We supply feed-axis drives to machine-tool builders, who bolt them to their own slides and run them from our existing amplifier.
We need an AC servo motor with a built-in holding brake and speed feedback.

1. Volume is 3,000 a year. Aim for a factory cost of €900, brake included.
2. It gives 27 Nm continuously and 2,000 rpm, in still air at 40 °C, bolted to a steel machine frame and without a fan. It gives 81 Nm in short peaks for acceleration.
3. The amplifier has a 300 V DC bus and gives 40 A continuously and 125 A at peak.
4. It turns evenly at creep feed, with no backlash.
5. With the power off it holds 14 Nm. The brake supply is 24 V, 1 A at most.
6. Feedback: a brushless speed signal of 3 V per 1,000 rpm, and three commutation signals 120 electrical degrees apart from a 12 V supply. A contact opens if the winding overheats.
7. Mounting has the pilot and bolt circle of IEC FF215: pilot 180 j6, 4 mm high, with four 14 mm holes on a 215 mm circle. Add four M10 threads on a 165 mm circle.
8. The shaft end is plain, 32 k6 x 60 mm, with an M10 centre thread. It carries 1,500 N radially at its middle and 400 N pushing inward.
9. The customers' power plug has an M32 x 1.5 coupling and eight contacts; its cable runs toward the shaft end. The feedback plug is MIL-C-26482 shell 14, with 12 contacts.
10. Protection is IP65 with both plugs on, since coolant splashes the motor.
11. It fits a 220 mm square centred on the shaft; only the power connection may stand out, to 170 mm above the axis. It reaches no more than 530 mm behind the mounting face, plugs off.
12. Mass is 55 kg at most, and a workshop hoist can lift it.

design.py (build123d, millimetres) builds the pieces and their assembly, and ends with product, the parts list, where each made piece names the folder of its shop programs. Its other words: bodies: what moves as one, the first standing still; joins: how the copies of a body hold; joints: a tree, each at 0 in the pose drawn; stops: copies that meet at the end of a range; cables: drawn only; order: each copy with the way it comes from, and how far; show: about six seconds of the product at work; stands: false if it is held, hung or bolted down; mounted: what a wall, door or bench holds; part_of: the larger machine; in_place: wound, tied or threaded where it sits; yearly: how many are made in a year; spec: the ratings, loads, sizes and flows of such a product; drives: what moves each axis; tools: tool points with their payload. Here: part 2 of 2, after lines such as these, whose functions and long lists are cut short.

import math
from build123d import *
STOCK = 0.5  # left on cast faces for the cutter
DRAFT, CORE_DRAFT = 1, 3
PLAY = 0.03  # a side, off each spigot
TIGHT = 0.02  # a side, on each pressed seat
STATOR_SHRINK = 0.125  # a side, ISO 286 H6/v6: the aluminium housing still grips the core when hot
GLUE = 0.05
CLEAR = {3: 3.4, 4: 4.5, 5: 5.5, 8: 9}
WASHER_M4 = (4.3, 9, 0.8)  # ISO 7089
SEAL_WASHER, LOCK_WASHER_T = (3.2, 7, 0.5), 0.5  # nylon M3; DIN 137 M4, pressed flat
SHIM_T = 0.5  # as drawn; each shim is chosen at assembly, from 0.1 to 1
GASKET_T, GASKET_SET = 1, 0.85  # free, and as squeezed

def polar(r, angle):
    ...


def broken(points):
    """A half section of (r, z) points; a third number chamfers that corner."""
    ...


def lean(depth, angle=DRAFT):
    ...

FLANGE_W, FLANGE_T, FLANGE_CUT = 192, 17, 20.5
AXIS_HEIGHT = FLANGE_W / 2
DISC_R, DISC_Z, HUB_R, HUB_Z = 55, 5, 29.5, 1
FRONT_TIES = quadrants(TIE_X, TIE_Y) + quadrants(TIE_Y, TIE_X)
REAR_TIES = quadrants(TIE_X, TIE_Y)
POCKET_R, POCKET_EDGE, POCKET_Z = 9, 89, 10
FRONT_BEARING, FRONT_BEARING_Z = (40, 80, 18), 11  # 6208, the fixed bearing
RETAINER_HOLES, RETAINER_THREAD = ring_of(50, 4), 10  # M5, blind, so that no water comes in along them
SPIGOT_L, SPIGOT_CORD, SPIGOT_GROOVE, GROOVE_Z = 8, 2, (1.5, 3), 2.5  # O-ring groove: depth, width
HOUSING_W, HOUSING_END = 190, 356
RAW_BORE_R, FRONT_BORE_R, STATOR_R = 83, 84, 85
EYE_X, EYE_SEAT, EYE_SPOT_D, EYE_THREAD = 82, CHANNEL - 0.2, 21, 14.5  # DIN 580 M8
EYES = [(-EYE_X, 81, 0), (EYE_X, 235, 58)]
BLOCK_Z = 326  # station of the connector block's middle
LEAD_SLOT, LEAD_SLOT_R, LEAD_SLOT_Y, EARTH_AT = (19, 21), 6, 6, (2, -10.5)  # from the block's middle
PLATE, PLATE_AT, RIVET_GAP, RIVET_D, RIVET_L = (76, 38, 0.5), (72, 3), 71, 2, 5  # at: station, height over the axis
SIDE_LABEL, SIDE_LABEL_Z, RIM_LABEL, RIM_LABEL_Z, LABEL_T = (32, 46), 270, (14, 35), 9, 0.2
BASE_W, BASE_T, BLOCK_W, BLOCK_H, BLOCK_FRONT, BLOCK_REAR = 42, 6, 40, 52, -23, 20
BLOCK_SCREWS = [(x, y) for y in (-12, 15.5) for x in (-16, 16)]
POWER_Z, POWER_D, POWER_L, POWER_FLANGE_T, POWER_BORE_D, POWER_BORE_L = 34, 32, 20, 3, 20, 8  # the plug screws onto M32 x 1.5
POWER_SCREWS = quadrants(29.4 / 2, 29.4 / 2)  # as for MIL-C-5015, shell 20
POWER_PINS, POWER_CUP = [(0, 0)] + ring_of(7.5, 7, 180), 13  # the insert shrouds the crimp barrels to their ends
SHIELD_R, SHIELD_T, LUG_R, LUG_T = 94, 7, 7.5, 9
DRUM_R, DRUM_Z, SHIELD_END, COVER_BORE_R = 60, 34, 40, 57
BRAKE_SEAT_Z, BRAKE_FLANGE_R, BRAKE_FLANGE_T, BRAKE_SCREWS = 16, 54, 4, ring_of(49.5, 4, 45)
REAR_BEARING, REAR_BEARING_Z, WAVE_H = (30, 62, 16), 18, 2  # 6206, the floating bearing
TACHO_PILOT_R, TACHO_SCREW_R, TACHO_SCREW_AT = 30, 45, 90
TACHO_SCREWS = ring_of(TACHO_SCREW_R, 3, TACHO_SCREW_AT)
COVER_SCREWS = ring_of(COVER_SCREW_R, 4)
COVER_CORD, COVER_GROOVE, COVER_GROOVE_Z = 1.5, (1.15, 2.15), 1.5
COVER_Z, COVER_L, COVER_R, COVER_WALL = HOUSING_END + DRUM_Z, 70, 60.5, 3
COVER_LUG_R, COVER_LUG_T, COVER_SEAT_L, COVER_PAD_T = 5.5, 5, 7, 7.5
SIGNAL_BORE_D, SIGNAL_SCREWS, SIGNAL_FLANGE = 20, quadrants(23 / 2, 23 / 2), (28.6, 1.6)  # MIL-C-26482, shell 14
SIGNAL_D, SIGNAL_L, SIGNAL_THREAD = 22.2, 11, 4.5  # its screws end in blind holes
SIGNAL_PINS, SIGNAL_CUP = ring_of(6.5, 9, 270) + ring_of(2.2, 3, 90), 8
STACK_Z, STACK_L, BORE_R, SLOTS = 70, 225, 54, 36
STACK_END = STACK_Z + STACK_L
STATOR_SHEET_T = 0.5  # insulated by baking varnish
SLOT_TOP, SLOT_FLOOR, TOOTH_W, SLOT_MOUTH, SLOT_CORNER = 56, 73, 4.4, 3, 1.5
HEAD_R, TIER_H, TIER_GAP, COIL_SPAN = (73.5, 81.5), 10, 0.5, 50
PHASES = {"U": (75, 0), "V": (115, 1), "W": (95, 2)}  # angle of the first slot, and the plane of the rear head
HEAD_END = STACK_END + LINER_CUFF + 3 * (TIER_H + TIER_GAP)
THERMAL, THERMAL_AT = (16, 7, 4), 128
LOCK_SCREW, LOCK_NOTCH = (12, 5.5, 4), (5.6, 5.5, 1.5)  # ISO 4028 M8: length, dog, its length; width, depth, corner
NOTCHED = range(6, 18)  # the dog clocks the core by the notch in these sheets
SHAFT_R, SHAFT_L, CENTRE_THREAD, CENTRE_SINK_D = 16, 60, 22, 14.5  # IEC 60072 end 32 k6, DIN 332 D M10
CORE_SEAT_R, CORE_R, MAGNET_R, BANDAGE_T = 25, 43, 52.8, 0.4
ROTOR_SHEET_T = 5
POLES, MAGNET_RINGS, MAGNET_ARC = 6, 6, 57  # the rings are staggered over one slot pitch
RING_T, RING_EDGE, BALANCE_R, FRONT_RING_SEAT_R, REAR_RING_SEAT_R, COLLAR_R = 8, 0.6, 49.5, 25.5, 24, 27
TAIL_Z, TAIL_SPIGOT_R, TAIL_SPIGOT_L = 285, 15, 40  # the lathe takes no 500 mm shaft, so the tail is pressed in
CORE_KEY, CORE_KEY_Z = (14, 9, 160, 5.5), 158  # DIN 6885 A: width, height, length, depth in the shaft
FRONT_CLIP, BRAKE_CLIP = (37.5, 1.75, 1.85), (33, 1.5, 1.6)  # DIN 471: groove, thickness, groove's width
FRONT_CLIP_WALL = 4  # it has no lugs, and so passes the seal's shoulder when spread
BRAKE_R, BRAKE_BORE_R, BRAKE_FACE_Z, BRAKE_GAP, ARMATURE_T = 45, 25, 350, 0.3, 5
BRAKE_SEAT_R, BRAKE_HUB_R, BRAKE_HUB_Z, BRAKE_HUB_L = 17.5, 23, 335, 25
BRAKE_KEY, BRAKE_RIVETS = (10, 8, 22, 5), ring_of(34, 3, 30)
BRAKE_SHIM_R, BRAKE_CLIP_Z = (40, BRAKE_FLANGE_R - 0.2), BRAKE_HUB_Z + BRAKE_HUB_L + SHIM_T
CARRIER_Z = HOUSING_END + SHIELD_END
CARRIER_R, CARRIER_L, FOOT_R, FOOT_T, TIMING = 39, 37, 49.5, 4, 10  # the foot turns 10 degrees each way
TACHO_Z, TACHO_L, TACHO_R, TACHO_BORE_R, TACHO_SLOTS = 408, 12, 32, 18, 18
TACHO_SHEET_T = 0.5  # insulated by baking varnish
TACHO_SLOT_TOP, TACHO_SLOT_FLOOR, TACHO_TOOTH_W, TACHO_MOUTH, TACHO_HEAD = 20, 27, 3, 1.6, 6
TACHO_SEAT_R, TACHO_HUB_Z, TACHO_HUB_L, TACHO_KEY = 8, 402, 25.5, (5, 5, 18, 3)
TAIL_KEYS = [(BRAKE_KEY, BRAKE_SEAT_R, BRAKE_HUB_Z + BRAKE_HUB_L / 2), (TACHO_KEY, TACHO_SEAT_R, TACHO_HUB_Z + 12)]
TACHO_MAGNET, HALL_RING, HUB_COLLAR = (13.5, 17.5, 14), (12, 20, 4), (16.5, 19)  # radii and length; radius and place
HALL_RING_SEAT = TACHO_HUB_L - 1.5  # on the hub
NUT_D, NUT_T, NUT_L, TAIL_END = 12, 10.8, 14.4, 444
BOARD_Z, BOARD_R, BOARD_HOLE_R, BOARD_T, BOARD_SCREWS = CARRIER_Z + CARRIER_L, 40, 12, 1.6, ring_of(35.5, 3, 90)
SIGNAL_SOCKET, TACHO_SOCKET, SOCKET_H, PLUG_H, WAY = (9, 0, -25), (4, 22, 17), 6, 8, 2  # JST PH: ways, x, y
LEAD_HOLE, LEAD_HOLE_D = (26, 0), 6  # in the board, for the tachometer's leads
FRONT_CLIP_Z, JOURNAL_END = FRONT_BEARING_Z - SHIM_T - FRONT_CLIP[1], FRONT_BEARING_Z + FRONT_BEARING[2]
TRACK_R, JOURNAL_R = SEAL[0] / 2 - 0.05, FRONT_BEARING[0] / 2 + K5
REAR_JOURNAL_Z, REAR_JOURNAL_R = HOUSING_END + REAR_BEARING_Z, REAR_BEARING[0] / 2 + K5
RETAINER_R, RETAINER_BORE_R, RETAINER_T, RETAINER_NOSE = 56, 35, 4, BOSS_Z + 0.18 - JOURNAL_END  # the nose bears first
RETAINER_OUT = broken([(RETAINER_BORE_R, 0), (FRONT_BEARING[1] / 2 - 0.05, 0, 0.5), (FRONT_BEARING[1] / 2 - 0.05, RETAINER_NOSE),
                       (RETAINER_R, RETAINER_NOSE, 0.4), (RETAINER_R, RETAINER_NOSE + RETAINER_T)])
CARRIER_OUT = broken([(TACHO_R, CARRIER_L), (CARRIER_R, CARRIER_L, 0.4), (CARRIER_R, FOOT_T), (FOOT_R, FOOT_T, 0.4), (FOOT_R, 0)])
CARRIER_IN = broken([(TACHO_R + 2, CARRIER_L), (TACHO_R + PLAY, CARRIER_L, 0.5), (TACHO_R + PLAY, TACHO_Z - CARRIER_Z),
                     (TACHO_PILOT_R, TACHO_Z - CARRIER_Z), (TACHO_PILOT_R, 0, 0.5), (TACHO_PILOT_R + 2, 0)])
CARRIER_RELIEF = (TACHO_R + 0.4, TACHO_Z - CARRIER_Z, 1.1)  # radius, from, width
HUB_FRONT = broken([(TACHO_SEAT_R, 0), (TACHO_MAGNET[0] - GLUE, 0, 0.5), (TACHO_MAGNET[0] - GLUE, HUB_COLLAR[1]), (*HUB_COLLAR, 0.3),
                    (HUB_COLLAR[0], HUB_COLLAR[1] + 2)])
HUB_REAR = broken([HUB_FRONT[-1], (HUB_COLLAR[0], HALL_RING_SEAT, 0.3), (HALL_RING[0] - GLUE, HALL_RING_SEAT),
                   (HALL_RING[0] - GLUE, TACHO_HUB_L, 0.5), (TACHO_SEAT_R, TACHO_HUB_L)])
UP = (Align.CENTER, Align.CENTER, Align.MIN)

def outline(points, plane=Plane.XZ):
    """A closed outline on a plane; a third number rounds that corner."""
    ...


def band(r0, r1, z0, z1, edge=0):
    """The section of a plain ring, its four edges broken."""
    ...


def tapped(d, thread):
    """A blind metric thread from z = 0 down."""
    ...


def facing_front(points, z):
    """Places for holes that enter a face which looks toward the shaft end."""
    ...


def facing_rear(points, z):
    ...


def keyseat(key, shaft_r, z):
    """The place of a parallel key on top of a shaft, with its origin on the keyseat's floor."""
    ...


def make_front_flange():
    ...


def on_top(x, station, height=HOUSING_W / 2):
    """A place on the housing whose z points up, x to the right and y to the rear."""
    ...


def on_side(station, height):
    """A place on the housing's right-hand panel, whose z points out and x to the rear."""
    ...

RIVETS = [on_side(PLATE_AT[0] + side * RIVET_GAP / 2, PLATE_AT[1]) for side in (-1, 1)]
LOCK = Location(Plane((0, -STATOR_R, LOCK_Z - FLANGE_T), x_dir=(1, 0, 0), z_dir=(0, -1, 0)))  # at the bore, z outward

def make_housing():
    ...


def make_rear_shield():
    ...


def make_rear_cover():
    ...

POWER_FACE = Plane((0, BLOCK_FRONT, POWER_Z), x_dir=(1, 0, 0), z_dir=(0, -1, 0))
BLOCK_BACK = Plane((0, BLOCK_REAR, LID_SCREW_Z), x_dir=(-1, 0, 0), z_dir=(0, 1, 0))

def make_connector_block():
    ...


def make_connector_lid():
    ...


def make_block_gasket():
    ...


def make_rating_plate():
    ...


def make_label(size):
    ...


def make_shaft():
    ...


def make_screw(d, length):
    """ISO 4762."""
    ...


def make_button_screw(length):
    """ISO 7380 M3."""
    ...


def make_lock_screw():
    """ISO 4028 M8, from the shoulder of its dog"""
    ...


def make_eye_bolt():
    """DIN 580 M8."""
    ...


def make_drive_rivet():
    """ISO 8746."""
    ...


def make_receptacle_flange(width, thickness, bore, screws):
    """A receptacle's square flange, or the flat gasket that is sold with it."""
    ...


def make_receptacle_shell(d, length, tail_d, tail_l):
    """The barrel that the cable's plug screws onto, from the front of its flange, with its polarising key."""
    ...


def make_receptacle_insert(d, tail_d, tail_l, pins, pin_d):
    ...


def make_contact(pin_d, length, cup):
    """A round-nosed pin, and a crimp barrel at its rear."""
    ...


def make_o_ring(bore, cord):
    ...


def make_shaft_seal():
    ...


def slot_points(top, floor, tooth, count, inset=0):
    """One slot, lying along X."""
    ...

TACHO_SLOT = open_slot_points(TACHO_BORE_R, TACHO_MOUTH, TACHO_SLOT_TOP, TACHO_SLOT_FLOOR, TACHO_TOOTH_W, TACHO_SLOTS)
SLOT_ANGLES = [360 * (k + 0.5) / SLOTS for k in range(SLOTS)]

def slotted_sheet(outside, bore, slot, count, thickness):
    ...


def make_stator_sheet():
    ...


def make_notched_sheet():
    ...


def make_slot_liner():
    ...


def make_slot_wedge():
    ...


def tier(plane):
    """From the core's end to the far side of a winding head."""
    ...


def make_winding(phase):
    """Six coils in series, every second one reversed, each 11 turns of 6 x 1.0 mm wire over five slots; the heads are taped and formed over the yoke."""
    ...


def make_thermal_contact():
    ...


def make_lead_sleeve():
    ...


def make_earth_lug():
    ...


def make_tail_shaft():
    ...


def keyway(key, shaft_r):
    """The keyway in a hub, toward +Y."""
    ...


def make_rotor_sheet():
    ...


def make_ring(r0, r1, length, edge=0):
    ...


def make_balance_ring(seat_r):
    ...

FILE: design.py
def make_magnet_tile():
    with BuildPart() as tile:
        revolve(band(CORE_R + GLUE, MAGNET_R, GLUE, STACK_L / MAGNET_RINGS - GLUE), Axis.Z, MAGNET_ARC)
    return tile.part


def make_key(key):
    """DIN 6885 A."""
    with BuildPart() as piece:
        with BuildSketch():
            SlotOverall(key[2], key[0])
        extrude(amount=key[1])
    return piece.part


def make_circlip(clip):
    """DIN 471."""
    r = clip[0] / 2
    with BuildPart() as ring:
        with BuildSketch():
            with Locations((0, -0.8)):
                Circle(r + 3.3)
            with Locations((-3.8, r + 2), (3.8, r + 2)):
                Circle(2.7)
                Circle(1.2, mode=Mode.SUBTRACT)
            Circle(r, mode=Mode.SUBTRACT)
            Rectangle(3, 2 * r, align=(Align.CENTER, Align.MIN), mode=Mode.SUBTRACT)
        extrude(amount=clip[1])
    return ring.part


def make_plain_circlip(clip, wall):
    """Of constant section, for the groove of DIN 471."""
    r = clip[0] / 2
    with BuildPart() as ring:
        with BuildSketch():
            Circle(r + wall)
            Circle(r, mode=Mode.SUBTRACT)
            Rectangle(3, 2 * r, align=(Align.CENTER, Align.MIN), mode=Mode.SUBTRACT)
        extrude(amount=clip[1])
    return ring.part


# ---- Bearings
def race_r(bearing):
    return (bearing[0] + 0.3 * (bearing[1] - bearing[0])) / 2


def make_inner_ring(bearing):
    bore, _, width = bearing
    r, middle = race_r(bearing), width / 2
    with BuildPart() as ring:
        revolve(outline(broken([(bore / 2, 0, 0.8), (r, 0), (r, middle - 4), (r - 1.5, middle - 2), (r - 1.5, middle + 2), (r, middle + 4), (r, width),
                                (bore / 2, width, 0.8)])), Axis.Z)
    return ring.part


def make_outer_ring(bearing):
    """With its balls and both seals."""
    bore, outside, width = bearing
    r, middle, lip = race_r(bearing) + 0.03, width / 2, (outside - 0.3 * (outside - bore)) / 2
    with BuildPart() as ring:
        revolve(outline(broken([(r, 0.6), (lip, 0.6), (lip, 0), (outside / 2, 0, 0.8), (outside / 2, width, 0.8), (lip, width), (lip, width - 0.6),
                                (r, width - 0.6), (r, middle + 4), (r - 1.5, middle + 2), (r - 1.5, middle - 2), (r, middle - 4)])), Axis.Z)
    return ring.part


def make_retainer():
    with BuildPart() as retainer:
        revolve(outline([*RETAINER_OUT, (RETAINER_BORE_R, RETAINER_NOSE + RETAINER_T)]), Axis.Z)
        with Locations(*RETAINER_HOLES):
            Hole(CLEAR[5] / 2)
    return retainer.part


def make_wave_washer():
    """Four waves, 3.2 high when free and 140 N as fitted; it is drawn 0.1 into each seat."""
    thickness = 0.6
    swing = (WAVE_H + 0.2 - thickness) / 2
    rims = [Edge.make_spline([Vector(*polar(r, a), swing * (1 + math.cos(math.radians(4 * a))) - 0.1) for a in range(0, 360, 15)], periodic=True)
            for r in (26.5, 30.4)]
    with BuildPart() as washer:
        add(Solid.extrude(Face.make_surface_from_curves(*rims), (0, 0, thickness)))
    return washer.part


# ---- Brake
ARMATURE_Z = BRAKE_FACE_Z - BRAKE_GAP - ARMATURE_T
BRAKE_FLANGE_Z = HOUSING_END + BRAKE_SEAT_Z - SHIM_T - BRAKE_FLANGE_T


def make_brake_magnet():
    flange, end = BRAKE_FLANGE_Z - BRAKE_FACE_Z, BRAKE_FLANGE_Z + BRAKE_FLANGE_T - BRAKE_FACE_Z
    with BuildPart() as magnet:
        revolve(outline(broken([(BRAKE_BORE_R, 0, 0.5), (32, 0), (32, 1), (39, 1), (39, 0), (BRAKE_R, 0, 0.5), (BRAKE_R, flange), (BRAKE_FLANGE_R, flange),
                                (BRAKE_FLANGE_R, end, 0.8), (BRAKE_BORE_R, end)])), Axis.Z)
        with Locations(*BRAKE_SCREWS):
            Hole(CLEAR[4] / 2)
    return magnet.part


def make_brake_shim():
    with BuildPart() as shim:
        add(make_ring(*BRAKE_SHIM_R, SHIM_T))
        with Locations(*BRAKE_SCREWS):
            Hole(CLEAR[4] / 2)
    return shim.part


def make_brake_hub():
    """With the flat spring that draws the armature back, and its three rivets."""
    face = ARMATURE_Z - BRAKE_HUB_Z
    with BuildPart() as hub:
        revolve(outline(broken([(BRAKE_SEAT_R, 0, 0.8), (BRAKE_HUB_R + 2, 0), (BRAKE_HUB_R + 2, 3), (BRAKE_R - 3, 3, 0.5), (BRAKE_R - 3, face),
                                (BRAKE_HUB_R, face), (BRAKE_HUB_R, BRAKE_HUB_L, 0.5), (BRAKE_SEAT_R, BRAKE_HUB_L, 0.5)])), Axis.Z)
        extrude(keyway(BRAKE_KEY, BRAKE_SEAT_R), BRAKE_HUB_L, mode=Mode.SUBTRACT)
        with Locations(*facing_rear(BRAKE_RIVETS, face)):
            Cylinder(3, ARMATURE_T - 1, align=UP)
    return hub.part


def make_brake_armature():
    with BuildPart() as armature:
        revolve(band(BRAKE_HUB_R + PLAY, BRAKE_R, 0, ARMATURE_T, 0.3), Axis.Z)
        with Locations(*BRAKE_RIVETS):
            Hole(3 + PLAY)
    return armature.part


# ---- Tachometer and commutation sensors
BOARD_THREAD = 8


def make_tacho_carrier():
    with BuildPart() as carrier:
        revolve(outline(CARRIER_OUT[1:] + CARRIER_IN[:0:-1]), Axis.Z)
        revolve(band(TACHO_R, CARRIER_RELIEF[0], CARRIER_RELIEF[1], CARRIER_RELIEF[1] + CARRIER_RELIEF[2]), Axis.Z, mode=Mode.SUBTRACT)
        with BuildSketch():
            with BuildLine(mode=Mode.PRIVATE) as arc:
                CenterArc((0, 0), TACHO_SCREW_R, TACHO_SCREW_AT - TIMING, 2 * TIMING)
            with PolarLocations(0, 3):
                SlotArc(arc.edge(), CLEAR[4])
        extrude(amount=FOOT_T, mode=Mode.SUBTRACT)
        with Locations(*facing_rear(BOARD_SCREWS, CARRIER_L)):
            add(tapped(3, BOARD_THREAD), mode=Mode.SUBTRACT)
    return carrier.part


def make_tacho_sheet():
    return slotted_sheet(TACHO_R, TACHO_BORE_R, TACHO_SLOT, TACHO_SLOTS, TACHO_SHEET_T)


def make_tacho_winding():
    """Three phases in star, one slot a pole and phase."""
    near, far = TACHO_SLOT_TOP + 0.6, TACHO_PILOT_R - 0.8
    with BuildPart() as winding:
        with BuildSketch(Plane.XY.offset(-TACHO_HEAD / 2)):
            one = outline(slot_points(near + 0.4, TACHO_SLOT_FLOOR, TACHO_TOOTH_W, TACHO_SLOTS, GLUE), Plane.XY)
            with PolarLocations(0, TACHO_SLOTS, 180 / TACHO_SLOTS):
                add(one)
        extrude(amount=TACHO_L + TACHO_HEAD)
        for z0, z1 in ((-TACHO_HEAD, -0.5), (TACHO_L + 0.5, TACHO_L + TACHO_HEAD)):
            revolve(outline([(near, z0, 2), (far, z0, 2), (far, z1, 2), (near, z1, 2)]), Axis.Z)
    return winding.part


def make_tacho_hub():
    with BuildPart() as hub:
        revolve(outline(HUB_FRONT[1:-1] + HUB_REAR[1:-1] + broken([HUB_REAR[-2], (*HUB_REAR[-1], 0.5), (*HUB_FRONT[0], 0.5), HUB_FRONT[1]])[1:-1]), Axis.Z)
        extrude(keyway(TACHO_KEY, TACHO_SEAT_R).rotate(Axis.Z, -90), TACHO_HUB_L, mode=Mode.SUBTRACT)
    return hub.part


def make_nut():
    """ISO 10511 M12 x 1, self-locking."""
    with BuildPart() as nut:
        with BuildSketch():
            RegularPolygon(9, 6, major_radius=False)
        extrude(amount=NUT_T)
        revolve(outline(broken([(NUT_D / 2, 0), (10.5, 0, 1.5), (10.5, NUT_T, 1.5), (NUT_D / 2, NUT_T)])), Axis.Z, mode=Mode.INTERSECT)
        revolve(outline([(NUT_D / 2, NUT_T), (8.4, NUT_T), (7.2, NUT_L), (NUT_D / 2, NUT_L)]), Axis.Z)
    return nut.part


def make_hall_board():
    with BuildPart() as board:
        with BuildSketch():
            Circle(BOARD_R)
            Circle(BOARD_HOLE_R, mode=Mode.SUBTRACT)
            with Locations(*BOARD_SCREWS):
                Circle(3.2 / 2, mode=Mode.SUBTRACT)
            with Locations(LEAD_HOLE):
                Circle(LEAD_HOLE_D / 2, mode=Mode.SUBTRACT)
        extrude(amount=BOARD_T)
    return board.part


def make_socket(ways):
    """JST PH header; the notch in its wall keys the plug."""
    with BuildPart() as socket:
        Box(WAY * ways + 1.9, 4.5, SOCKET_H, align=UP)
        with Locations((0, 0, 1.5)):
            Box(WAY * ways + 0.9, 3.5, SOCKET_H, align=UP, mode=Mode.SUBTRACT)
        with Locations((0, 2, 1.5)):
            Box(WAY * ways - 3, 1, SOCKET_H, align=UP, mode=Mode.SUBTRACT)
    return socket.part


def make_plug(ways):
    with BuildPart() as plug:
        with Locations((0, 0, 1.5)):
            Box(WAY * ways + 0.9 + 2 * TIGHT, 3.5, PLUG_H - 1.5, align=UP)
        with Locations((0, 1.75, 1.5)):
            Box(WAY * ways - 3.2, 1, PLUG_H - 1.5, align=UP)
        with Locations((0, 0, SOCKET_H + 1)):
            Box(WAY * ways + 1.9, 4.5, PLUG_H - SOCKET_H - 1, align=UP)
    return plug.part


# ---- Places
def station(z, angle=0):
    """A frame on the shaft's axis, z behind the mounting face."""
    return Location(Plane((0, z, AXIS_HEIGHT), x_dir=(-1, 0, 0), z_dir=(0, 1, 0))) * Rot(0, 0, angle)


def spot(place, *point):
    return [round(v, 2) for v in (place * Pos(*point)).position]


HOUSING, SHIELD, COVER, BOARD = station(FLANGE_T), station(HOUSING_END), station(COVER_Z), station(BOARD_Z)
PANEL = HOUSING * on_top(0, BLOCK_Z)
BLOCK = PANEL * Pos(0, 0, GASKET_SET)
POWER = BLOCK * Location(POWER_FACE) * Pos(0, 0, GASKET_SET + POWER_FLANGE_T)
SIGNAL = COVER * Pos(0, 0, COVER_L + GASKET_SET + SIGNAL_FLANGE[1])
RIM = station(RIM_LABEL_Z) * Location(Plane((lean(FLANGE_T + STOCK - RIM_LABEL_Z) - FLANGE_W / 2, 0, 0), x_dir=(0, 0, 1), z_dir=(-1, 0, 0))) * Rot(0, -DRAFT, 0)
STATOR_SHEETS, ROTOR_SHEETS, TACHO_SHEETS = round(STACK_L / STATOR_SHEET_T), round(STACK_L / ROTOR_SHEET_T), round(TACHO_L / TACHO_SHEET_T)
TILES = [station(STACK_Z + ring * STACK_L / MAGNET_RINGS, 360 * (pole / POLES + ring / MAGNET_RINGS / SLOTS)) for ring in range(MAGNET_RINGS) for pole in range(POLES)]
POWER_TAIL, SIGNAL_TAIL = (POWER_BORE_D - 0.2, 10), (SIGNAL_BORE_D - 0.2, 6)

if __name__ == "__main__":
    stator_sheet, notched_sheet, rotor_sheet, tacho_sheet = make_stator_sheet(), make_notched_sheet(), make_rotor_sheet(), make_tacho_sheet()
    liner, wedge, tile, eye, rivet = make_slot_liner(), make_slot_wedge(), make_magnet_tile(), make_eye_bolt(), make_drive_rivet()
    m8x25, m5x12, m4x12, m3x12, m3x6 = make_screw(8, 25), make_screw(5, 12), make_screw(4, 12), make_screw(3, 12), make_screw(3, 6)
    button, washer = make_button_screw(10), make_ring(WASHER_M4[0] / 2, WASHER_M4[1] / 2, WASHER_M4[2])
    power_pin, signal_pin = make_contact(2.4, POWER_L - 3, POWER_CUP), make_contact(1, SIGNAL_L - 1.5, SIGNAL_CUP)
    assembly = Compound(children=[
        HOUSING * make_housing(),  # Housing-1
        station(0) * make_front_flange(),  # Front flange-1
        SHIELD * make_rear_shield(),  # Rear shield-1
        COVER * make_rear_cover(),  # Rear cover-1
        *[station(0) * place * m8x25 for place in facing_front(FRONT_TIES, POCKET_Z)],  # Screw M8x25
        *[SHIELD * place * m8x25 for place in facing_rear(REAR_TIES, LUG_T)],  # Screw M8x25
        station(FLANGE_T + GROOVE_Z + SPIGOT_GROOVE[1] / 2) * make_o_ring(2 * (FRONT_BORE_R - SPIGOT_GROOVE[0]), SPIGOT_CORD),  # Flange O-ring-1
        station(HOUSING_END - GROOVE_Z - SPIGOT_GROOVE[1] / 2) * make_o_ring(2 * (STATOR_R - SPIGOT_GROOVE[0]), SPIGOT_CORD),  # Shield O-ring-1
        station(COVER_Z + COVER_GROOVE_Z + COVER_GROOVE[1] / 2) * make_o_ring(2 * (COVER_BORE_R - COVER_GROOVE[0]), COVER_CORD),  # Cover O-ring-1
        station(HUB_Z) * make_shaft_seal(),  # Shaft seal-1
        *[HOUSING * on_top(x, z, EYE_SEAT) * Rot(0, 0, angle) * eye for x, z, angle in EYES],  # Eye bolt
        HOUSING * on_side(*PLATE_AT) * make_rating_plate(),  # Rating plate-1
        *[HOUSING * place * Pos(0, 0, PLATE[2]) * rivet for place in RIVETS],  # Drive rivet
        HOUSING * on_side(SIDE_LABEL_Z, 0) * make_label(SIDE_LABEL),  # Side label-1
        RIM * make_label(RIM_LABEL),  # Rim label-1

        *[station(STACK_Z + k * STATOR_SHEET_T) * stator_sheet for k in range(STATOR_SHEETS) if k not in NOTCHED],  # Stator lamination
        *[station(STACK_Z + k * STATOR_SHEET_T) * notched_sheet for k in NOTCHED],  # Notched stator lamination
        HOUSING * LOCK * Pos(0, 0, STATOR_SHRINK) * make_lock_screw(),  # Stator lock screw-1
        *[station(STACK_Z, angle) * liner for angle in SLOT_ANGLES],  # Slot liner
        *[station(STACK_Z + STACK_L / 2, angle) * Location((SLOT_TOP + GLUE, 0, 0), (0, 90, 0)) * wedge for angle in SLOT_ANGLES],  # Slot wedge
        station(STACK_Z, PHASES["U"][0]) * make_winding("U"),  # Stator winding U-1
        station(STACK_Z, PHASES["V"][0]) * make_winding("V"),  # Stator winding V-1
        station(STACK_Z, PHASES["W"][0]) * make_winding("W"),  # Stator winding W-1
        station(HEAD_END, THERMAL_AT) * Pos(sum(HEAD_R) / 2, 0) * make_thermal_contact(),  # Thermal contact-1

        station(0) * make_shaft(),  # Shaft-1
        station(TAIL_Z) * make_tail_shaft(),  # Tail shaft-1
        station(0) * Location(keyseat(CORE_KEY, CORE_SEAT_R, CORE_KEY_Z)) * make_key(CORE_KEY),  # Core key-1
        *[station(STACK_Z + k * ROTOR_SHEET_T) * rotor_sheet for k in range(ROTOR_SHEETS)],  # Rotor lamination
        station(STACK_Z - RING_T) * make_balance_ring(FRONT_RING_SEAT_R),  # Front balance ring-1
        station(STACK_END) * make_balance_ring(REAR_RING_SEAT_R),  # Rear balance ring-1
        *[place * tile for place in TILES],  # Rotor magnet
        station(STACK_Z) * make_ring(MAGNET_R, MAGNET_R + BANDAGE_T, STACK_L),  # Bandage-1

        station(FRONT_BEARING_Z) * make_inner_ring(FRONT_BEARING),  # Front bearing inner-1
        station(FRONT_BEARING_Z) * make_outer_ring(FRONT_BEARING),  # Front bearing outer-1
        station(FRONT_BEARING_Z - SHIM_T) * make_ring(JOURNAL_R + PLAY, 50 / 2, SHIM_T),  # Bearing shim-1
        station(FRONT_CLIP_Z) * make_plain_circlip(FRONT_CLIP, FRONT_CLIP_WALL),  # Front circlip-1
        station(JOURNAL_END) * make_retainer(),  # Bearing retainer-1
        *[station(JOURNAL_END) * place * m5x12 for place in facing_rear(RETAINER_HOLES, RETAINER_NOSE + RETAINER_T)],  # Screw M5x12
        station(REAR_JOURNAL_Z) * make_inner_ring(REAR_BEARING),  # Rear bearing inner-1
        station(REAR_JOURNAL_Z) * make_outer_ring(REAR_BEARING),  # Rear bearing outer-1
        station(REAR_JOURNAL_Z + REAR_BEARING[2]) * make_wave_washer(),  # Wave washer-1

        station(BRAKE_FACE_Z) * make_brake_magnet(),  # Brake magnet-1
        station(BRAKE_HUB_Z) * make_brake_hub(),  # Brake hub-1
        station(ARMATURE_Z) * make_brake_armature(),  # Brake armature-1
        station(0) * Location(keyseat(*TAIL_KEYS[0])) * make_key(BRAKE_KEY),  # Brake key-1
        station(BRAKE_CLIP_Z - SHIM_T) * make_ring(BRAKE_SEAT_R + PLAY, 45 / 2, SHIM_T),  # Hub shim-1
        station(BRAKE_CLIP_Z) * make_circlip(BRAKE_CLIP),  # Brake circlip-1
        station(BRAKE_FLANGE_Z + BRAKE_FLANGE_T) * make_brake_shim(),  # Brake shim-1
        *[station(0) * place * m4x12 for place in facing_front(BRAKE_SCREWS, BRAKE_FLANGE_Z)],  # Screw M4x12

        station(CARRIER_Z) * make_tacho_carrier(),  # Tacho carrier-1
        *[station(CARRIER_Z) * place * washer for place in facing_rear(TACHO_SCREWS, FOOT_T)],  # Washer M4
        *[station(CARRIER_Z) * place * m4x12 for place in facing_rear(TACHO_SCREWS, FOOT_T + WASHER_M4[2])],  # Screw M4x12
        *[station(TACHO_Z + k * TACHO_SHEET_T) * tacho_sheet for k in range(TACHO_SHEETS)],  # Tacho lamination
        station(TACHO_Z) * make_tacho_winding(),  # Tacho winding-1
        station(TACHO_HUB_Z, 90) * make_tacho_hub(),  # Tacho hub-1
        station(TACHO_HUB_Z + HUB_COLLAR[1] - TACHO_MAGNET[2]) * make_ring(*TACHO_MAGNET, 0.4),  # Tacho magnet-1
        station(TACHO_HUB_Z + HALL_RING_SEAT) * make_ring(*HALL_RING, 0.4),  # Commutation magnet-1
        station(0) * Location(keyseat(*TAIL_KEYS[1])) * make_key(TACHO_KEY),  # Tacho key-1
        station(TACHO_HUB_Z + TACHO_HUB_L) * make_nut(),  # Tacho nut-1
        BOARD * make_hall_board(),  # Hall board-1
        *[BOARD * place * m3x6 for place in facing_rear(BOARD_SCREWS, BOARD_T)],  # Screw M3x6
        BOARD * Pos(*SIGNAL_SOCKET[1:], BOARD_T) * make_socket(SIGNAL_SOCKET[0]),  # Signal socket-1
        BOARD * Pos(*SIGNAL_SOCKET[1:], BOARD_T) * make_plug(SIGNAL_SOCKET[0]),  # Signal plug-1
        BOARD * Pos(*TACHO_SOCKET[1:], BOARD_T) * make_socket(TACHO_SOCKET[0]),  # Tacho socket-1
        BOARD * Pos(*TACHO_SOCKET[1:], BOARD_T) * make_plug(TACHO_SOCKET[0]),  # Tacho plug-1
        *[COVER * place * m4x12 for place in facing_rear(COVER_SCREWS, COVER_LUG_T)],  # Screw M4x12

        COVER * Pos(0, 0, COVER_L) * make_receptacle_flange(SIGNAL_FLANGE[0], GASKET_T, SIGNAL_BORE_D, SIGNAL_SCREWS),  # Signal gasket-1
        SIGNAL * Pos(0, 0, -SIGNAL_FLANGE[1]) * make_receptacle_flange(*SIGNAL_FLANGE, SIGNAL_TAIL[0], SIGNAL_SCREWS),  # Signal receptacle flange-1
        SIGNAL * make_receptacle_shell(SIGNAL_D, SIGNAL_L, *SIGNAL_TAIL),  # Signal receptacle shell-1
        SIGNAL * make_receptacle_insert(SIGNAL_D, *SIGNAL_TAIL, SIGNAL_PINS, 1),  # Signal receptacle insert-1
        *[SIGNAL * Pos(x, y) * signal_pin for x, y in SIGNAL_PINS],  # Signal contact
        *[SIGNAL * Pos(x, y) * m3x6 for x, y in SIGNAL_SCREWS],  # Screw M3x6

        PANEL * make_lead_sleeve(),  # Lead sleeve-1
        PANEL * Pos(*EARTH_AT) * make_earth_lug(),  # Earth lug-1
        PANEL * Pos(*EARTH_AT, WASHER_M4[2]) * make_ring(WASHER_M4[0] / 2, WASHER_M4[1] / 2, LOCK_WASHER_T),  # Lock washer-1
        PANEL * Pos(*EARTH_AT, WASHER_M4[2] + LOCK_WASHER_T) * make_screw(4, 8),  # Earth screw-1
        PANEL * make_block_gasket(),  # Block gasket-1
        BLOCK * make_connector_block(),  # Connector block-1
        *[BLOCK * Pos(x, y, BASE_T) * m3x12 for x, y in BLOCK_SCREWS],  # Screw M3x12
        BLOCK * Pos(0, 0, BLOCK_H) * make_connector_lid(),  # Connector lid-1
        BLOCK * Location(BLOCK_BACK) * make_ring(SEAL_WASHER[0] / 2, SEAL_WASHER[1] / 2, SEAL_WASHER[2]),  # Sealing washer-1
        BLOCK * Location(BLOCK_BACK) * Pos(0, 0, SEAL_WASHER[2]) * make_screw(3, 8),  # Lid screw-1
        BLOCK * Location(POWER_FACE) * make_receptacle_flange(BLOCK_W, GASKET_T, POWER_BORE_D, POWER_SCREWS),  # Power gasket-1
        POWER * Pos(0, 0, -POWER_FLANGE_T) * make_receptacle_flange(BLOCK_W, POWER_FLANGE_T, POWER_TAIL[0], POWER_SCREWS),  # Power receptacle flange-1
        POWER * make_receptacle_shell(POWER_D, POWER_L, *POWER_TAIL),  # Power receptacle shell-1
        POWER * make_receptacle_insert(POWER_D, POWER_TAIL[0], POWER_CUP, POWER_PINS, 2.4),  # Power receptacle insert-1
        POWER * Pos(0, 0, 1) * make_o_ring(POWER_D - 2, 2.4),  # Plug O-ring-1
        *[POWER * Pos(x, y) * power_pin for x, y in POWER_PINS],  # Power contact
        *[POWER * Pos(x, y) * button for x, y in POWER_SCREWS],  # Button screw M3x10
    ])


# ---- Leads
def lead(d, colour, *corners):
    """An insulated wire on the frame through these corners, each bent to 3.2 diameters."""
    points = [Vector(*corner) for corner in corners]
    ways = [(b - a).normalized() for a, b in zip(points, points[1:])]
    through = [(points[0], ways[0])]
    for corner, before, after in zip(points[1:], ways, ways[1:]):
        back = lean(3.2 * d, before.get_angle(after) / 2)
        through += [(corner - before * back, before), (corner + after * back, after)]
    through.append((points[-1], ways[-1]))
    through = [b for a, b in zip([None] + through, through) if not a or (b[0] - a[0]).length > 0.5]
    return {"d": d, "finish": f"{colour} plastic", "through": [["frame", [round(v, 2) for v in at], [round(v, 3) for v in way]] for at, way in through]}


def coil_end(phase, angle, r=62):
    return spot(station(STACK_END + tier(PHASES[phase][1]) - 0.3), *polar(r, angle), 0)


def power_cup(pin):
    return spot(POWER, *POWER_PINS[pin], -POWER_CUP)


def up_to_pin(pin, x, y, depth):
    """From under the housing's slot up the lane x, y of the block, and forward into a power contact."""
    cup = power_cup(pin)
    return [spot(PANEL, x, y, -depth), [x, BLOCK_Z + y, cup[2]], [cup[0], cup[1] + 5, cup[2]], cup]


def phase_lead(phase, angle, pin, lane, colour):
    start = coil_end(phase, angle)
    behind_heads = [[start[0], BLOCK_Z + lane[1], start[2]]] if PHASES[phase][1] < 2 else []
    return lead(4, colour, start, *behind_heads, *up_to_pin(pin, *lane, 20))


def star_link(one, other):
    a, b = coil_end(*one), coil_end(*other)
    return lead(4, "white", a, [a[0], HEAD_END + 14, a[2]], [b[0], HEAD_END + 14, b[2]], b)


def plug_way(socket, way, above=0):
    return spot(BOARD, socket[1] + WAY * (way - (socket[0] - 1) / 2), socket[2], BOARD_T + PLUG_H + above)


def tacho_lead(way, colour):
    x, y = LEAD_HOLE[0] + 1.3 * (way - 1.5), LEAD_HOLE[1]
    return lead(1.2, colour, spot(station(TACHO_Z + TACHO_L + TACHO_HEAD), x, y, 0), spot(BOARD, x, y, BOARD_T + PLUG_H + 4),
                plug_way(TACHO_SOCKET, way, 4), plug_way(TACHO_SOCKET, way))


def signal_lead(way, colour):
    """It lies in a flat coil, which lets the cover come off far enough to reach the plug."""
    turn, level = SIGNAL_SOCKET[0] - 1 - way, BOARD_T + PLUG_H + 6
    r, x, pin = 34 + 1.6 * turn, WAY * (way - (SIGNAL_SOCKET[0] - 1) / 2), SIGNAL_PINS[(turn + 1) % SIGNAL_SOCKET[0]]
    coil = [(x, -r), (r - 20, -r), *[polar(r, 27 * k) for k in range(-1, turn + 1)], pin]
    return lead(1.2, colour, plug_way(SIGNAL_SOCKET, way), plug_way(SIGNAL_SOCKET, way, 6), *[spot(BOARD, *point, level) for point in coil],
                spot(SIGNAL, *pin, -SIGNAL_CUP))


def brake_lead(pin, x, colour):
    low, lane = AXIS_HEIGHT + BRAKE_R, 6.5
    return lead(1.8, colour, [x, BRAKE_FACE_Z + 8, low - 0.3], [x, BRAKE_FACE_Z + 8, low + 8], [x, BLOCK_Z + lane, low + 8], *up_to_pin(pin, x, lane, 0)[1:])


def thermal_lead(pin, x, side):
    contact = station(HEAD_END + THERMAL[2] / 2, THERMAL_AT) * Pos(sum(HEAD_R) / 2 + side, 0)
    return lead(1.6, "grey", spot(contact, 0, -THERMAL[0] / 2, 0), spot(contact, 0, -THERMAL[0], 0), *up_to_pin(pin, x, 6, 19 - side))


def earth_lead(pin):
    start, cup, lane = spot(PANEL, EARTH_AT[0], EARTH_AT[1] + 10, 2.8), power_cup(pin), BLOCK_Z + 11.5
    return lead(3.6, "green", start, [start[0], lane, start[2]], [cup[0], lane, cup[2]], cup)


WIRE_COLOURS = ["red", "black", "yellow", "green", "blue", "brown", "orange", "grey", "white"]


# ---- The product
def copies(name, last, first=1):
    return [f"{name}-{k}" for k in range(first, last + 1)]


def made(folder, material, finish, **more):
    return {"folder": folder, "material": material, "finish": finish, **more}


def bought(name, finish, material, grams, **more):
    return {"bought": name, "finish": finish, "material": material, "grams": grams, **more}


def standard(name, finish="blackened steel", **more):
    return {"bought": name, "finish": finish, **more}


def put(names, way, travel, **more):
    return {"put": [names] if isinstance(names, str) else names, "from": way, "travel": travel, **more}


def stack(sheets):
    return [{"put": sheets[:1]}, *[put(sheet, REAR, 5) for sheet in sheets[1:]]]


def bonded(sheets):
    return [[a, b, "glue"] for a, b in zip(sheets, sheets[1:])]


def phase_in(angle):
    return next(f"Stator winding {phase}-1" for phase, (first, _) in PHASES.items() if round(angle - first) % (360 // POLES) in (0, COIL_SPAN))


FRONT, REAR, ABOVE, BELOW, RIGHT = [0, -1, 0], [0, 1, 0], [0, 0, 1], [0, 0, -1], [1, 0, 0]
BLACK = "#1a171b paint"
PLAIN_SHEETS = copies("Stator lamination", STATOR_SHEETS - len(NOTCHED))
STATOR_CORE = [*PLAIN_SHEETS[:NOTCHED.start], *copies("Notched stator lamination", len(NOTCHED)), *PLAIN_SHEETS[NOTCHED.start:]]
ROTOR_CORE, TACHO_CORE = copies("Rotor lamination", ROTOR_SHEETS), copies("Tacho lamination", TACHO_SHEETS)
CORE_STEEL, ROTOR_STEEL = "electrical steel M400-50A", "steel DC01"  # the rotor's flux is steady
WINDING = bought("enamelled copper wire 1.0 mm class F, 66 turns of 6 strands, 300 V 35 A", "copper", "copper", 1885)  # wound here, from bought wire
FRONT_BALLS = "ball bearing 6208-2RS, 40 x 80 x 18, C3, FKM seals, grease for 150 C"
REAR_BALLS = "ball bearing 6206-2RS, 30 x 62 x 16, C3, FKM seals, grease for 150 C"
POWER_RECEPTACLE = "power receptacle M32, flange 40, 8 crimp pins for up to 6 mm2, 500 V 41 A"
SIGNAL_RECEPTACLE = "signal receptacle MIL-C-26482 shell 14, 12 pins, 50 V 5 A"
ARMATURE = "armature with hub and flat spring for permanent-magnet brake size 09"
POWER_PARTS = ["Power receptacle flange-1", "Power receptacle shell-1", "Power receptacle insert-1", *copies("Power contact", len(POWER_PINS))]

SIGNAL_PARTS = ["Signal receptacle flange-1", "Signal receptacle shell-1", "Signal receptacle insert-1", *copies("Signal contact", len(SIGNAL_PINS))]

product = {
    "name": "AC servo motor, frame 112 C, with brake and tachometer",
    "yearly": 3000,
    "part_of": "machine tool feed axis",
    "stands": False,
    "mounted": ["Front flange-1"],
    "pieces": {
        "Housing": made("housing", "aluminium 6063-T6", BLACK),
        "Front flange": made("front_flange", "aluminium A380", "aluminium"),
        "Rear shield": made("rear_shield", "aluminium A380", BLACK),
        "Rear cover": made("rear_cover", "aluminium A380", BLACK),
        "Connector block": made("connector_block", "aluminium A380", BLACK),
        "Connector lid": made("connector_lid", "aluminium A380", BLACK),
        "Block gasket": made("block_gasket", "rubber FKM", "black rubber"),
        "Rating plate": made("rating_plate", "aluminium 5052-H32", "aluminium"),
        "Side label": made("side_label", "PET", "white plastic"),
        "Rim label": made("rim_label", "PET", "white plastic"),
        "Stator lamination": made("stator_lamination", CORE_STEEL, "steel"),
        "Notched stator lamination": made("notched_stator_lamination", CORE_STEEL, "steel"),
        "Slot liner": made("slot_liner", "PET", "#f0e8d0 plastic", flexible=True),
        "Slot wedge": made("slot_wedge", "PET", "#d8c48a plastic", flexible=True),
        "Shaft": made("shaft", "steel C45", "steel"),
        "Tail shaft": made("tail_shaft", "steel C45", "steel"),
        "Rotor lamination": made("rotor_lamination", ROTOR_STEEL, "steel"),
        "Front balance ring": made("front_balance_ring", "aluminium 6061-T6", "aluminium"),
        "Rear balance ring": made("rear_balance_ring", "aluminium 6061-T6", "aluminium"),
        "Bearing retainer": made("bearing_retainer", "steel C45", "zinc steel"),
        "Brake shim": made("brake_shim", "stainless steel 304", "steel"),
        "Tacho carrier": made("tacho_carrier", "aluminium 6061-T6", "aluminium"),
        "Tacho lamination": made("tacho_lamination", CORE_STEEL, "steel"),
        "Tacho hub": made("tacho_hub", "free-cutting steel 11SMnPb30", "steel"),
        "Hall board": made("hall_board", "FR4", "green plastic"),
        "Stator winding U": WINDING,
        "Stator winding V": WINDING,
        "Stator winding W": WINDING,
        "Tacho winding": bought("enamelled copper wire 0.4 mm, three phases of 246 turns, 3 V at 1000 rpm", "copper", "copper", 62),
        "Bandage": bought("glass tape 0.08 mm in epoxy, five layers", "#c9b86a plastic", "fabric", 55),  # glass fibre in resin
        "Rotor magnet": bought("ferrite arc magnet Y30H-2, 320 kA/m, R43 x R52.8 x 37.4", "dark grey plastic", "ferrite", 85),
        "Tacho magnet": bought("ferrite ring magnet 35 x 27 x 14, 6 poles", "dark grey plastic", "ferrite", 27),
        "Commutation magnet": bought("ferrite ring magnet 40 x 24 x 4, 6 poles on the face", "dark grey plastic", "ferrite", 16),
        "Thermal contact": bought("bimetal thermal cut-out, opens at 145 C, 250 V 2.5 A", "white plastic", "PBT-GF30", 2),
        "Front bearing inner": bought(FRONT_BALLS, "steel", "bearing steel 100Cr6", 105),
        "Front bearing outer": bought(FRONT_BALLS, "steel", "bearing steel 100Cr6", 265),
        "Rear bearing inner": bought(REAR_BALLS, "steel", "bearing steel 100Cr6", 55),
        "Rear bearing outer": bought(REAR_BALLS, "steel", "bearing steel 100Cr6", 145),
        "Wave washer": bought("wave spring washer 61 x 53 x 0.6, free height 3.2, 140 N", "blackened steel", "spring steel", 3, flexible=True),
        "Front circlip": bought("constant-section circlip without lugs, 37.5 x 45.5 x 1.75, for the groove of DIN 471 40", "blackened steel", "spring steel", 7, flexible=True),
        "Brake circlip": bought("circlip DIN 471 35 x 1.5", "blackened steel", "spring steel", 4, flexible=True),
        "Bearing shim": bought("shim ring DIN 988 40 x 50 x 0.5", "steel", "spring steel", 3),
        "Hub shim": bought("shim ring DIN 988 35 x 45 x 0.5", "steel", "spring steel", 2.5),
        "Stator lock screw": bought("dog-point set screw ISO 4028 M8 x 12, with a sealing and locking coat to DIN 267-27", "blackened steel", "alloy steel 42CrMo4", 3,
                                    threads=[{"male": True, "d": 8, "pitch": 1.25, "from": [0, 0, LOCK_SCREW[0] - LOCK_SCREW[2]], "to": [0, 0, 0]}]),
        "Core key": bought("parallel key DIN 6885 A 14 x 9 x 160", "steel", "steel C45", 155),
        "Brake key": bought("parallel key DIN 6885 A 10 x 8 x 22", "steel", "steel C45", 12),
        "Tacho key": bought("parallel key DIN 6885 A 5 x 5 x 18", "steel", "steel C45", 3),
        "Brake magnet": bought("permanent-magnet brake size 09, 14 Nm, gap 0.2 to 0.8, coil 24 V 19 W", "zinc steel", "steel C45", 760),
        "Brake hub": bought(ARMATURE, "steel", "steel C45", 340),
        "Brake armature": bought(ARMATURE, "blackened steel", "steel C45", 180),
        "Shaft seal": bought("shaft seal DIN 3760 AS 40 x 52 x 7 FKM", "black rubber", "rubber FKM", 10),
        "Flange O-ring": standard("ORING 165x2", "black rubber", material="rubber FKM"),
        "Shield O-ring": standard("ORING 167x2", "black rubber", material="rubber FKM"),
        "Cover O-ring": standard("ORING 112x1.5", "black rubber", material="rubber FKM"),
        "Plug O-ring": standard("ORING 30x2.4", "#7a2a24 rubber", material="rubber FKM"),
        "Eye bolt": bought("eye bolt DIN 580 M8, 140 kg", BLACK, "steel C15E", 55, threads=[{"male": True, "d": 8, "pitch": 1.25, "from": [0, 0, 0], "to": [0, 0, -13]}]),
        "Drive rivet": bought("grooved drive stud ISO 8746 2 x 5", "zinc steel", "cold-heading steel C10C", 0.2),
        "Power receptacle flange": bought(POWER_RECEPTACLE, BLACK, "zinc", 24),
        "Power receptacle shell": bought(POWER_RECEPTACLE, "nickel", "brass C360", 30),
        "Power receptacle insert": bought(POWER_RECEPTACLE, "black plastic", "PBT-GF30 V0", 8),
        "Power contact": bought(POWER_RECEPTACLE, "silver", "brass C360", 1),
        "Power gasket": bought("flange gasket for shell 20, FKM 1 mm", "black rubber", "rubber FKM", 2.2),
        "Signal receptacle flange": bought(SIGNAL_RECEPTACLE, "nickel", "brass C360", 6),
        "Signal receptacle shell": bought(SIGNAL_RECEPTACLE, "nickel", "brass C360", 9.5),
        "Signal receptacle insert": bought(SIGNAL_RECEPTACLE, "black plastic", "PBT-GF30 V0", 5),
        "Signal contact": bought(SIGNAL_RECEPTACLE, "gold", "brass C360", 0.1),
        "Signal gasket": bought("flange gasket for shell 14, NBR 1 mm", "black rubber", "rubber NBR", 0.7),
        "Signal socket": bought("header JST B9B-PH-K, 2 A", "white plastic", "PA6", 0.5),
        "Signal plug": bought("plug JST PHR-9, 2 A", "white plastic", "PA6", 0.4),
        "Tacho socket": bought("header JST B4B-PH-K, 2 A", "white plastic", "PA6", 0.3),
        "Tacho plug": bought("plug JST PHR-4, 2 A", "white plastic", "PA6", 0.2),
        "Earth lug": bought("earth ring terminal DIN 46234 4-6", "tin", "copper", 1.5),
        "Lead sleeve": bought("silicone-coated glass sleeving 22 x 0.5, 4 kV", "#b5482a rubber", "silicone", 0.6),
        "Lock washer": standard("DIN137 M4", "zinc steel"),
        "Sealing washer": standard("NYLON M3", "black plastic"),
        "Earth screw": standard("ISO4762 M4x8", "zinc steel"),
        "Screw M8x25": standard("ISO4762 M8x25"),  # these and the smaller screws are set with medium thread locker
        "Screw M5x12": standard("ISO4762 M5x12"),
        "Screw M4x12": standard("ISO4762 M4x12"),
        "Screw M3x12": standard("ISO4762 M3x12"),
        "Screw M3x6": standard("ISO4762 M3x6"),
        "Lid screw": standard("ISO4762 M3x8"),
        "Button screw M3x10": standard("ISO7380 M3x10"),
        "Washer M4": standard("ISO7089 M4", "zinc steel"),
        "Tacho nut": standard("ISO10511 M12x1", "zinc steel"),
    },
    "bodies": {
        "frame": ["Housing-1"],
        "rotor": ["Shaft-1", "Tail shaft-1", "Core key-1", *ROTOR_CORE, "Front balance ring-1", "Rear balance ring-1", "Bearing shim-1", "Hub shim-1",
                  *copies("Rotor magnet", len(TILES)), "Bandage-1", "Front bearing inner-1", "Rear bearing inner-1", "Front circlip-1", "Brake hub-1",
                  "Brake key-1", "Brake circlip-1", "Tacho hub-1", "Tacho magnet-1", "Commutation magnet-1", "Tacho key-1", "Tacho nut-1"],
        "armature": ["Brake armature-1"],
    },
    "joins": [
        *bonded(STATOR_CORE), *bonded(ROTOR_CORE), *bonded(TACHO_CORE),  # by their baking varnish
        *[[sheet, "Housing-1", "press"] for sheet in STATOR_CORE],  # shrunk in as one core
        [ROTOR_CORE[0], "Shaft-1", "glue"], [ROTOR_CORE[-1], "Tail shaft-1", "glue"],  # the whole bore is bonded, so the key has no backlash
        # Resin fixes liners, wedges, windings and the laced-in thermal contact to all that they touch
        *[[liner, "Stator lamination-1", "glue"] for liner in copies("Slot liner", SLOTS)],
        *[[piece, phase_in(angle), "glue"] for name in ("Slot liner", "Slot wedge") for piece, angle in zip(copies(name, SLOTS), SLOT_ANGLES)],
        ["Thermal contact-1", "Stator winding W-1", "glue"],
        ["Tail shaft-1", "Shaft-1", "press"], ["Front balance ring-1", "Shaft-1", "press"], ["Rear balance ring-1", "Tail shaft-1", "press"],
        ["Core key-1", "Shaft-1", "press"], ["Brake key-1", "Tail shaft-1", "press"], ["Tacho key-1", "Tail shaft-1", "press"],
        *[[tile, f"Rotor lamination-{int((k // POLES + 0.5) * ROTOR_SHEETS / MAGNET_RINGS) + 1}", "glue"] for k, tile in enumerate(copies("Rotor magnet", len(TILES)))],
        ["Bandage-1", "Rotor magnet-1", "glue"],
        ["Front bearing inner-1", "Shaft-1", "press"], ["Rear bearing inner-1", "Tail shaft-1", "press"], ["Shaft seal-1", "Front flange-1", "press"],
        *[[sheet, "Tacho carrier-1", "glue"] for sheet in TACHO_CORE],
        ["Tacho winding-1", "Tacho lamination-1", "glue"], ["Tacho magnet-1", "Tacho hub-1", "glue"], ["Commutation magnet-1", "Tacho hub-1", "glue"],
        ["Signal socket-1", "Hall board-1", "solder"], ["Tacho socket-1", "Hall board-1", "solder"],
        ["Signal plug-1", "Signal socket-1", "press"], ["Tacho plug-1", "Tacho socket-1", "press"],  # friction locks, parted by hand
        ["Connector lid-1", "Connector block-1", "glue"],  # bedded in flange sealant that can be parted; its screw holds it
        ["Lead sleeve-1", "Housing-1", "glue"],
        ["Drive rivet-1", "Housing-1", "press"], ["Drive rivet-2", "Housing-1", "press"],
        ["Side label-1", "Housing-1", "glue"], ["Rim label-1", "Front flange-1", "glue"],
    ],
    "joints": [
        {"name": "shaft", "type": "hinge", "on": "frame", "moves": "rotor", "at": spot(station(FRONT_BEARING_Z), 0, 0, FRONT_BEARING[2] / 2), "axis": REAR},
        # Drawn released. With its coil dead the brake stands closed, at the far end of this range
        {"name": "brake", "type": "slide", "on": "rotor", "moves": "armature", "at": spot(station(ARMATURE_Z), 0, 0, 0), "axis": REAR, "range": [0, BRAKE_GAP]},
    ],
    "stops": [
        {"joint": "brake", "at": 0, "between": ["Brake armature-1", "Brake hub-1"]},
        {"joint": "brake", "at": BRAKE_GAP, "between": ["Brake armature-1", "Brake magnet-1"]},
    ],
    # The motor gives 0.97 Nm/A cold and 0.78 hot: 27 Nm at 28 to 35 A, 81 Nm at 90 to 110 A, and 203 V at 2000 rpm.
    # The brake is no servo axis: its magnet closes it with 1000 N, its coil cancels the magnet, and a flat spring opens it
    "drives": [
        {"joint": "shaft", "by": ["Stator winding U-1", "Rotor magnet-1"], "rated": 27, "peak": 81, "speed": 12000, "brake": True},
        {"joint": "brake", "by": ["Brake magnet-1", "Brake armature-1"], "rated": 1000, "peak": 1000, "speed": 10, "with": "shaft"},
    ],
    "tools": [{"on": "Shaft-1", "at": spot(station(-SHAFT_L / 2), 0, 0, 0), "payload_kg": 150}],  # a radial load of 1.5 kN from a belt, not a mass
    # Supplies, all from the amplifier's cabinet, where the stop button opens the contactor and takes the 24 V off the brake:
    #   300 V bus, fused there; blocks of 35 A, 29 A rms (110 A for 0.2 s): power contacts 6, 7, 8 to windings U, W, V by 6 mm2 leads,
    #     which enter 120 electrical degrees apart; two links close the star at the far ends
    #   earth: power contact 4 to the lug, on bare metal of the housing, 6 mm2
    #   24 V 0.8 A from the brake output: power contacts 2, 3 to the brake's coil, 0.75 mm2
    #   24 V 10 mA into the stop input: power contacts 1, 5 to the thermal contact, 0.5 mm2
    #   12 V 45 mA: signal contacts 1, 9 to the Hall board; Hall outputs on 8 to 6, tachometer phases and star on 5 to 2, 0.14 mm2
    #   tachometer winding to the board's four-way socket, 0.14 mm2
    "cables": [
        phase_lead("V", 55, 7, (-6.3, 11.8), "blue"), phase_lead("W", 95, 6, (-2.1, 13.5), "brown"), phase_lead("U", 125, 5, (6, 11.8), "black"),
        star_link(("U", 305), ("W", 275)), star_link(("V", 235), ("W", 265)),
        earth_lead(3), brake_lead(1, -7, "red"), brake_lead(2, -4, "blue"), thermal_lead(0, 5.5, -1.5), thermal_lead(4, 7.6, 1.5),
        *[tacho_lead(way, colour) for way, colour in enumerate(WIRE_COLOURS[-TACHO_SOCKET[0]:])],
        *[signal_lead(way, colour) for way, colour in enumerate(WIRE_COLOURS)],
    ],
    "order": [
        {"put": ["Shaft-1"]},  # the motor is built up on its shaft, whose drive end stands on the press's anvil
        put("Front balance ring-1", REAR, 230), put("Core key-1", ABOVE, 20),
        {"group": "rotor core", "steps": stack(ROTOR_CORE)},
        put("@rotor core", REAR, 220), put("Tail shaft-1", REAR, 55), put("Rear balance ring-1", REAR, 155),
        *[put(tile, [round(v, 3) for v in (place * Pos(*polar(1, MAGNET_ARC / 2))).position - place.position], 20)
          for tile, place in zip(copies("Rotor magnet", len(TILES)), TILES)],
        {"put": ["Bandage-1"], "in_place": "wound"},
        put(["Brake key-1", "Tacho key-1"], ABOVE, 20),
        {"group": "flange", "steps": [
            {"put": ["Front flange-1"]}, put(["Front bearing inner-1", "Front bearing outer-1"], REAR, 30), put("Bearing retainer-1", REAR, 20),
            put(copies("Screw M5x12", 4), REAR, 25), put("Flange O-ring-1", REAR, 20)]},
        put("@flange", FRONT, 110),  # pressed by the inner ring, with the rotor turned over onto the tail shaft's shoulder
        put("Bearing shim-1", FRONT, 80), put("Front circlip-1", FRONT, 80), put("Shaft seal-1", FRONT, 75),
        {"group": "housing", "steps": [
            {"put": ["Housing-1"]},
            {"group": "stator", "steps": [
                *stack(STATOR_CORE),
                put(copies("Slot liner", SLOTS), REAR, 240),
                *[{"put": [f"Stator winding {phase}-1"], "in_place": "wound"} for phase in PHASES],
                put(copies("Slot wedge", SLOTS), REAR, 275),
                put("Thermal contact-1", REAR, 20)]},
            put("@stator", REAR, 330), put("Stator lock screw-1", BELOW, 20)]},  # the housing is heated to 150 C
        put("@housing", REAR, 430),  # lowered over the rotor on guides, against the pull of the magnets
        put(copies("Screw M8x25", 8), FRONT, 45),
        put(["Brake hub-1", "Brake armature-1"], REAR, 115), put("Hub shim-1", REAR, 90), put("Brake circlip-1", REAR, 90),
        {"group": "shield", "steps": [
            {"put": ["Rear shield-1"]}, put("Wave washer-1", FRONT, 50), put(["Rear bearing inner-1", "Rear bearing outer-1"], FRONT, 50),
            put("Brake shim-1", FRONT, 30), put("Brake magnet-1", FRONT, 30), put(copies("Screw M4x12", 4), FRONT, 35),
            put("Shield O-ring-1", FRONT, 20), put("Cover O-ring-1", REAR, 20)]},
        put("@shield", REAR, 105),  # a tube through the shield's bore presses the inner ring, and the shaft leads the force into the anvil
        put(copies("Screw M8x25", 12, 9), REAR, 35),
        {"group": "tacho stator", "steps": [
            *stack(TACHO_CORE), {"put": ["Tacho winding-1"], "in_place": "wound"},
            put("Tacho carrier-1", FRONT, 40)]},
        put("@tacho stator", REAR, 55), put(copies("Washer M4", 3), REAR, 45), put(copies("Screw M4x12", 7, 5), REAR, 55),
        {"group": "tacho rotor", "steps": [{"put": ["Tacho hub-1"]}, put("Tacho magnet-1", FRONT, 25), put("Commutation magnet-1", REAR, 15)]},
        put("@tacho rotor", REAR, 50), put("Tacho nut-1", REAR, 20),
        {"group": "board", "steps": [{"put": ["Hall board-1"]}, put(["Signal socket-1", "Tacho socket-1"], REAR, 15)]},
        put("@board", REAR, 20), put(copies("Screw M3x6", 3), REAR, 20), put(["Signal plug-1", "Tacho plug-1"], REAR, 15),
        {"group": "cover", "steps": [
            {"put": ["Rear cover-1"]}, put("Signal gasket-1", REAR, 15), put(SIGNAL_PARTS, REAR, 20), put(copies("Screw M3x6", 7, 4), REAR, 25)]},
        put("@cover", REAR, 65), put(copies("Screw M4x12", 11, 8), REAR, 85),
        put("Lead sleeve-1", ABOVE, 20), put("Earth lug-1", ABOVE, 15), put("Lock washer-1", ABOVE, 15), put("Earth screw-1", ABOVE, 20),
        put("Block gasket-1", ABOVE, 15), put("Connector block-1", ABOVE, 20),
        put(copies("Screw M3x12", 4), ABOVE, 65),
        put("Power gasket-1", FRONT, 15), put(POWER_PARTS, FRONT, 20), put("Plug O-ring-1", FRONT, 30), put(copies("Button screw M3x10", 4), FRONT, 35),
        put("Connector lid-1", ABOVE, 20), put("Sealing washer-1", REAR, 15), put("Lid screw-1", REAR, 15),
        put(copies("Eye bolt", 2), ABOVE, 50),
        put(["Rating plate-1", "Side label-1", "Rim label-1"], RIGHT, 15), put(copies("Drive rivet", 2), RIGHT, 15),
    ],
    "show": [
        {"move": {"shaft": 720}, "seconds": 2.2},
        {"move": {"shaft": 0}, "seconds": 2.2},
        {"move": {"brake": BRAKE_GAP}, "seconds": 0.8},
        {"move": {"brake": 0}, "seconds": 0.8},
    ],
    "spec": {
        "grams": 49500,
        "volts": 300, "watts": 5650, "ip": 65,  # watts at the shaft; IP 65 with both plugs on
        "mates": [["Front flange-1", "PCD 215"], ["Front flange-1", "PCD 165"], ["Shaft-1", "M10"]],
        "loads": [{"on": "Shaft-1", "newtons": 1500, "way": [0, 0, -1], "at": spot(station(-SHAFT_L / 2), 0, 0, 0)},
                  {"on": "Shaft-1", "newtons": 400, "way": REAR, "at": spot(station(-SHAFT_L), 0, 0, 0)},
                  {"joint": "shaft", "newton_metres": 81}],
    },
}
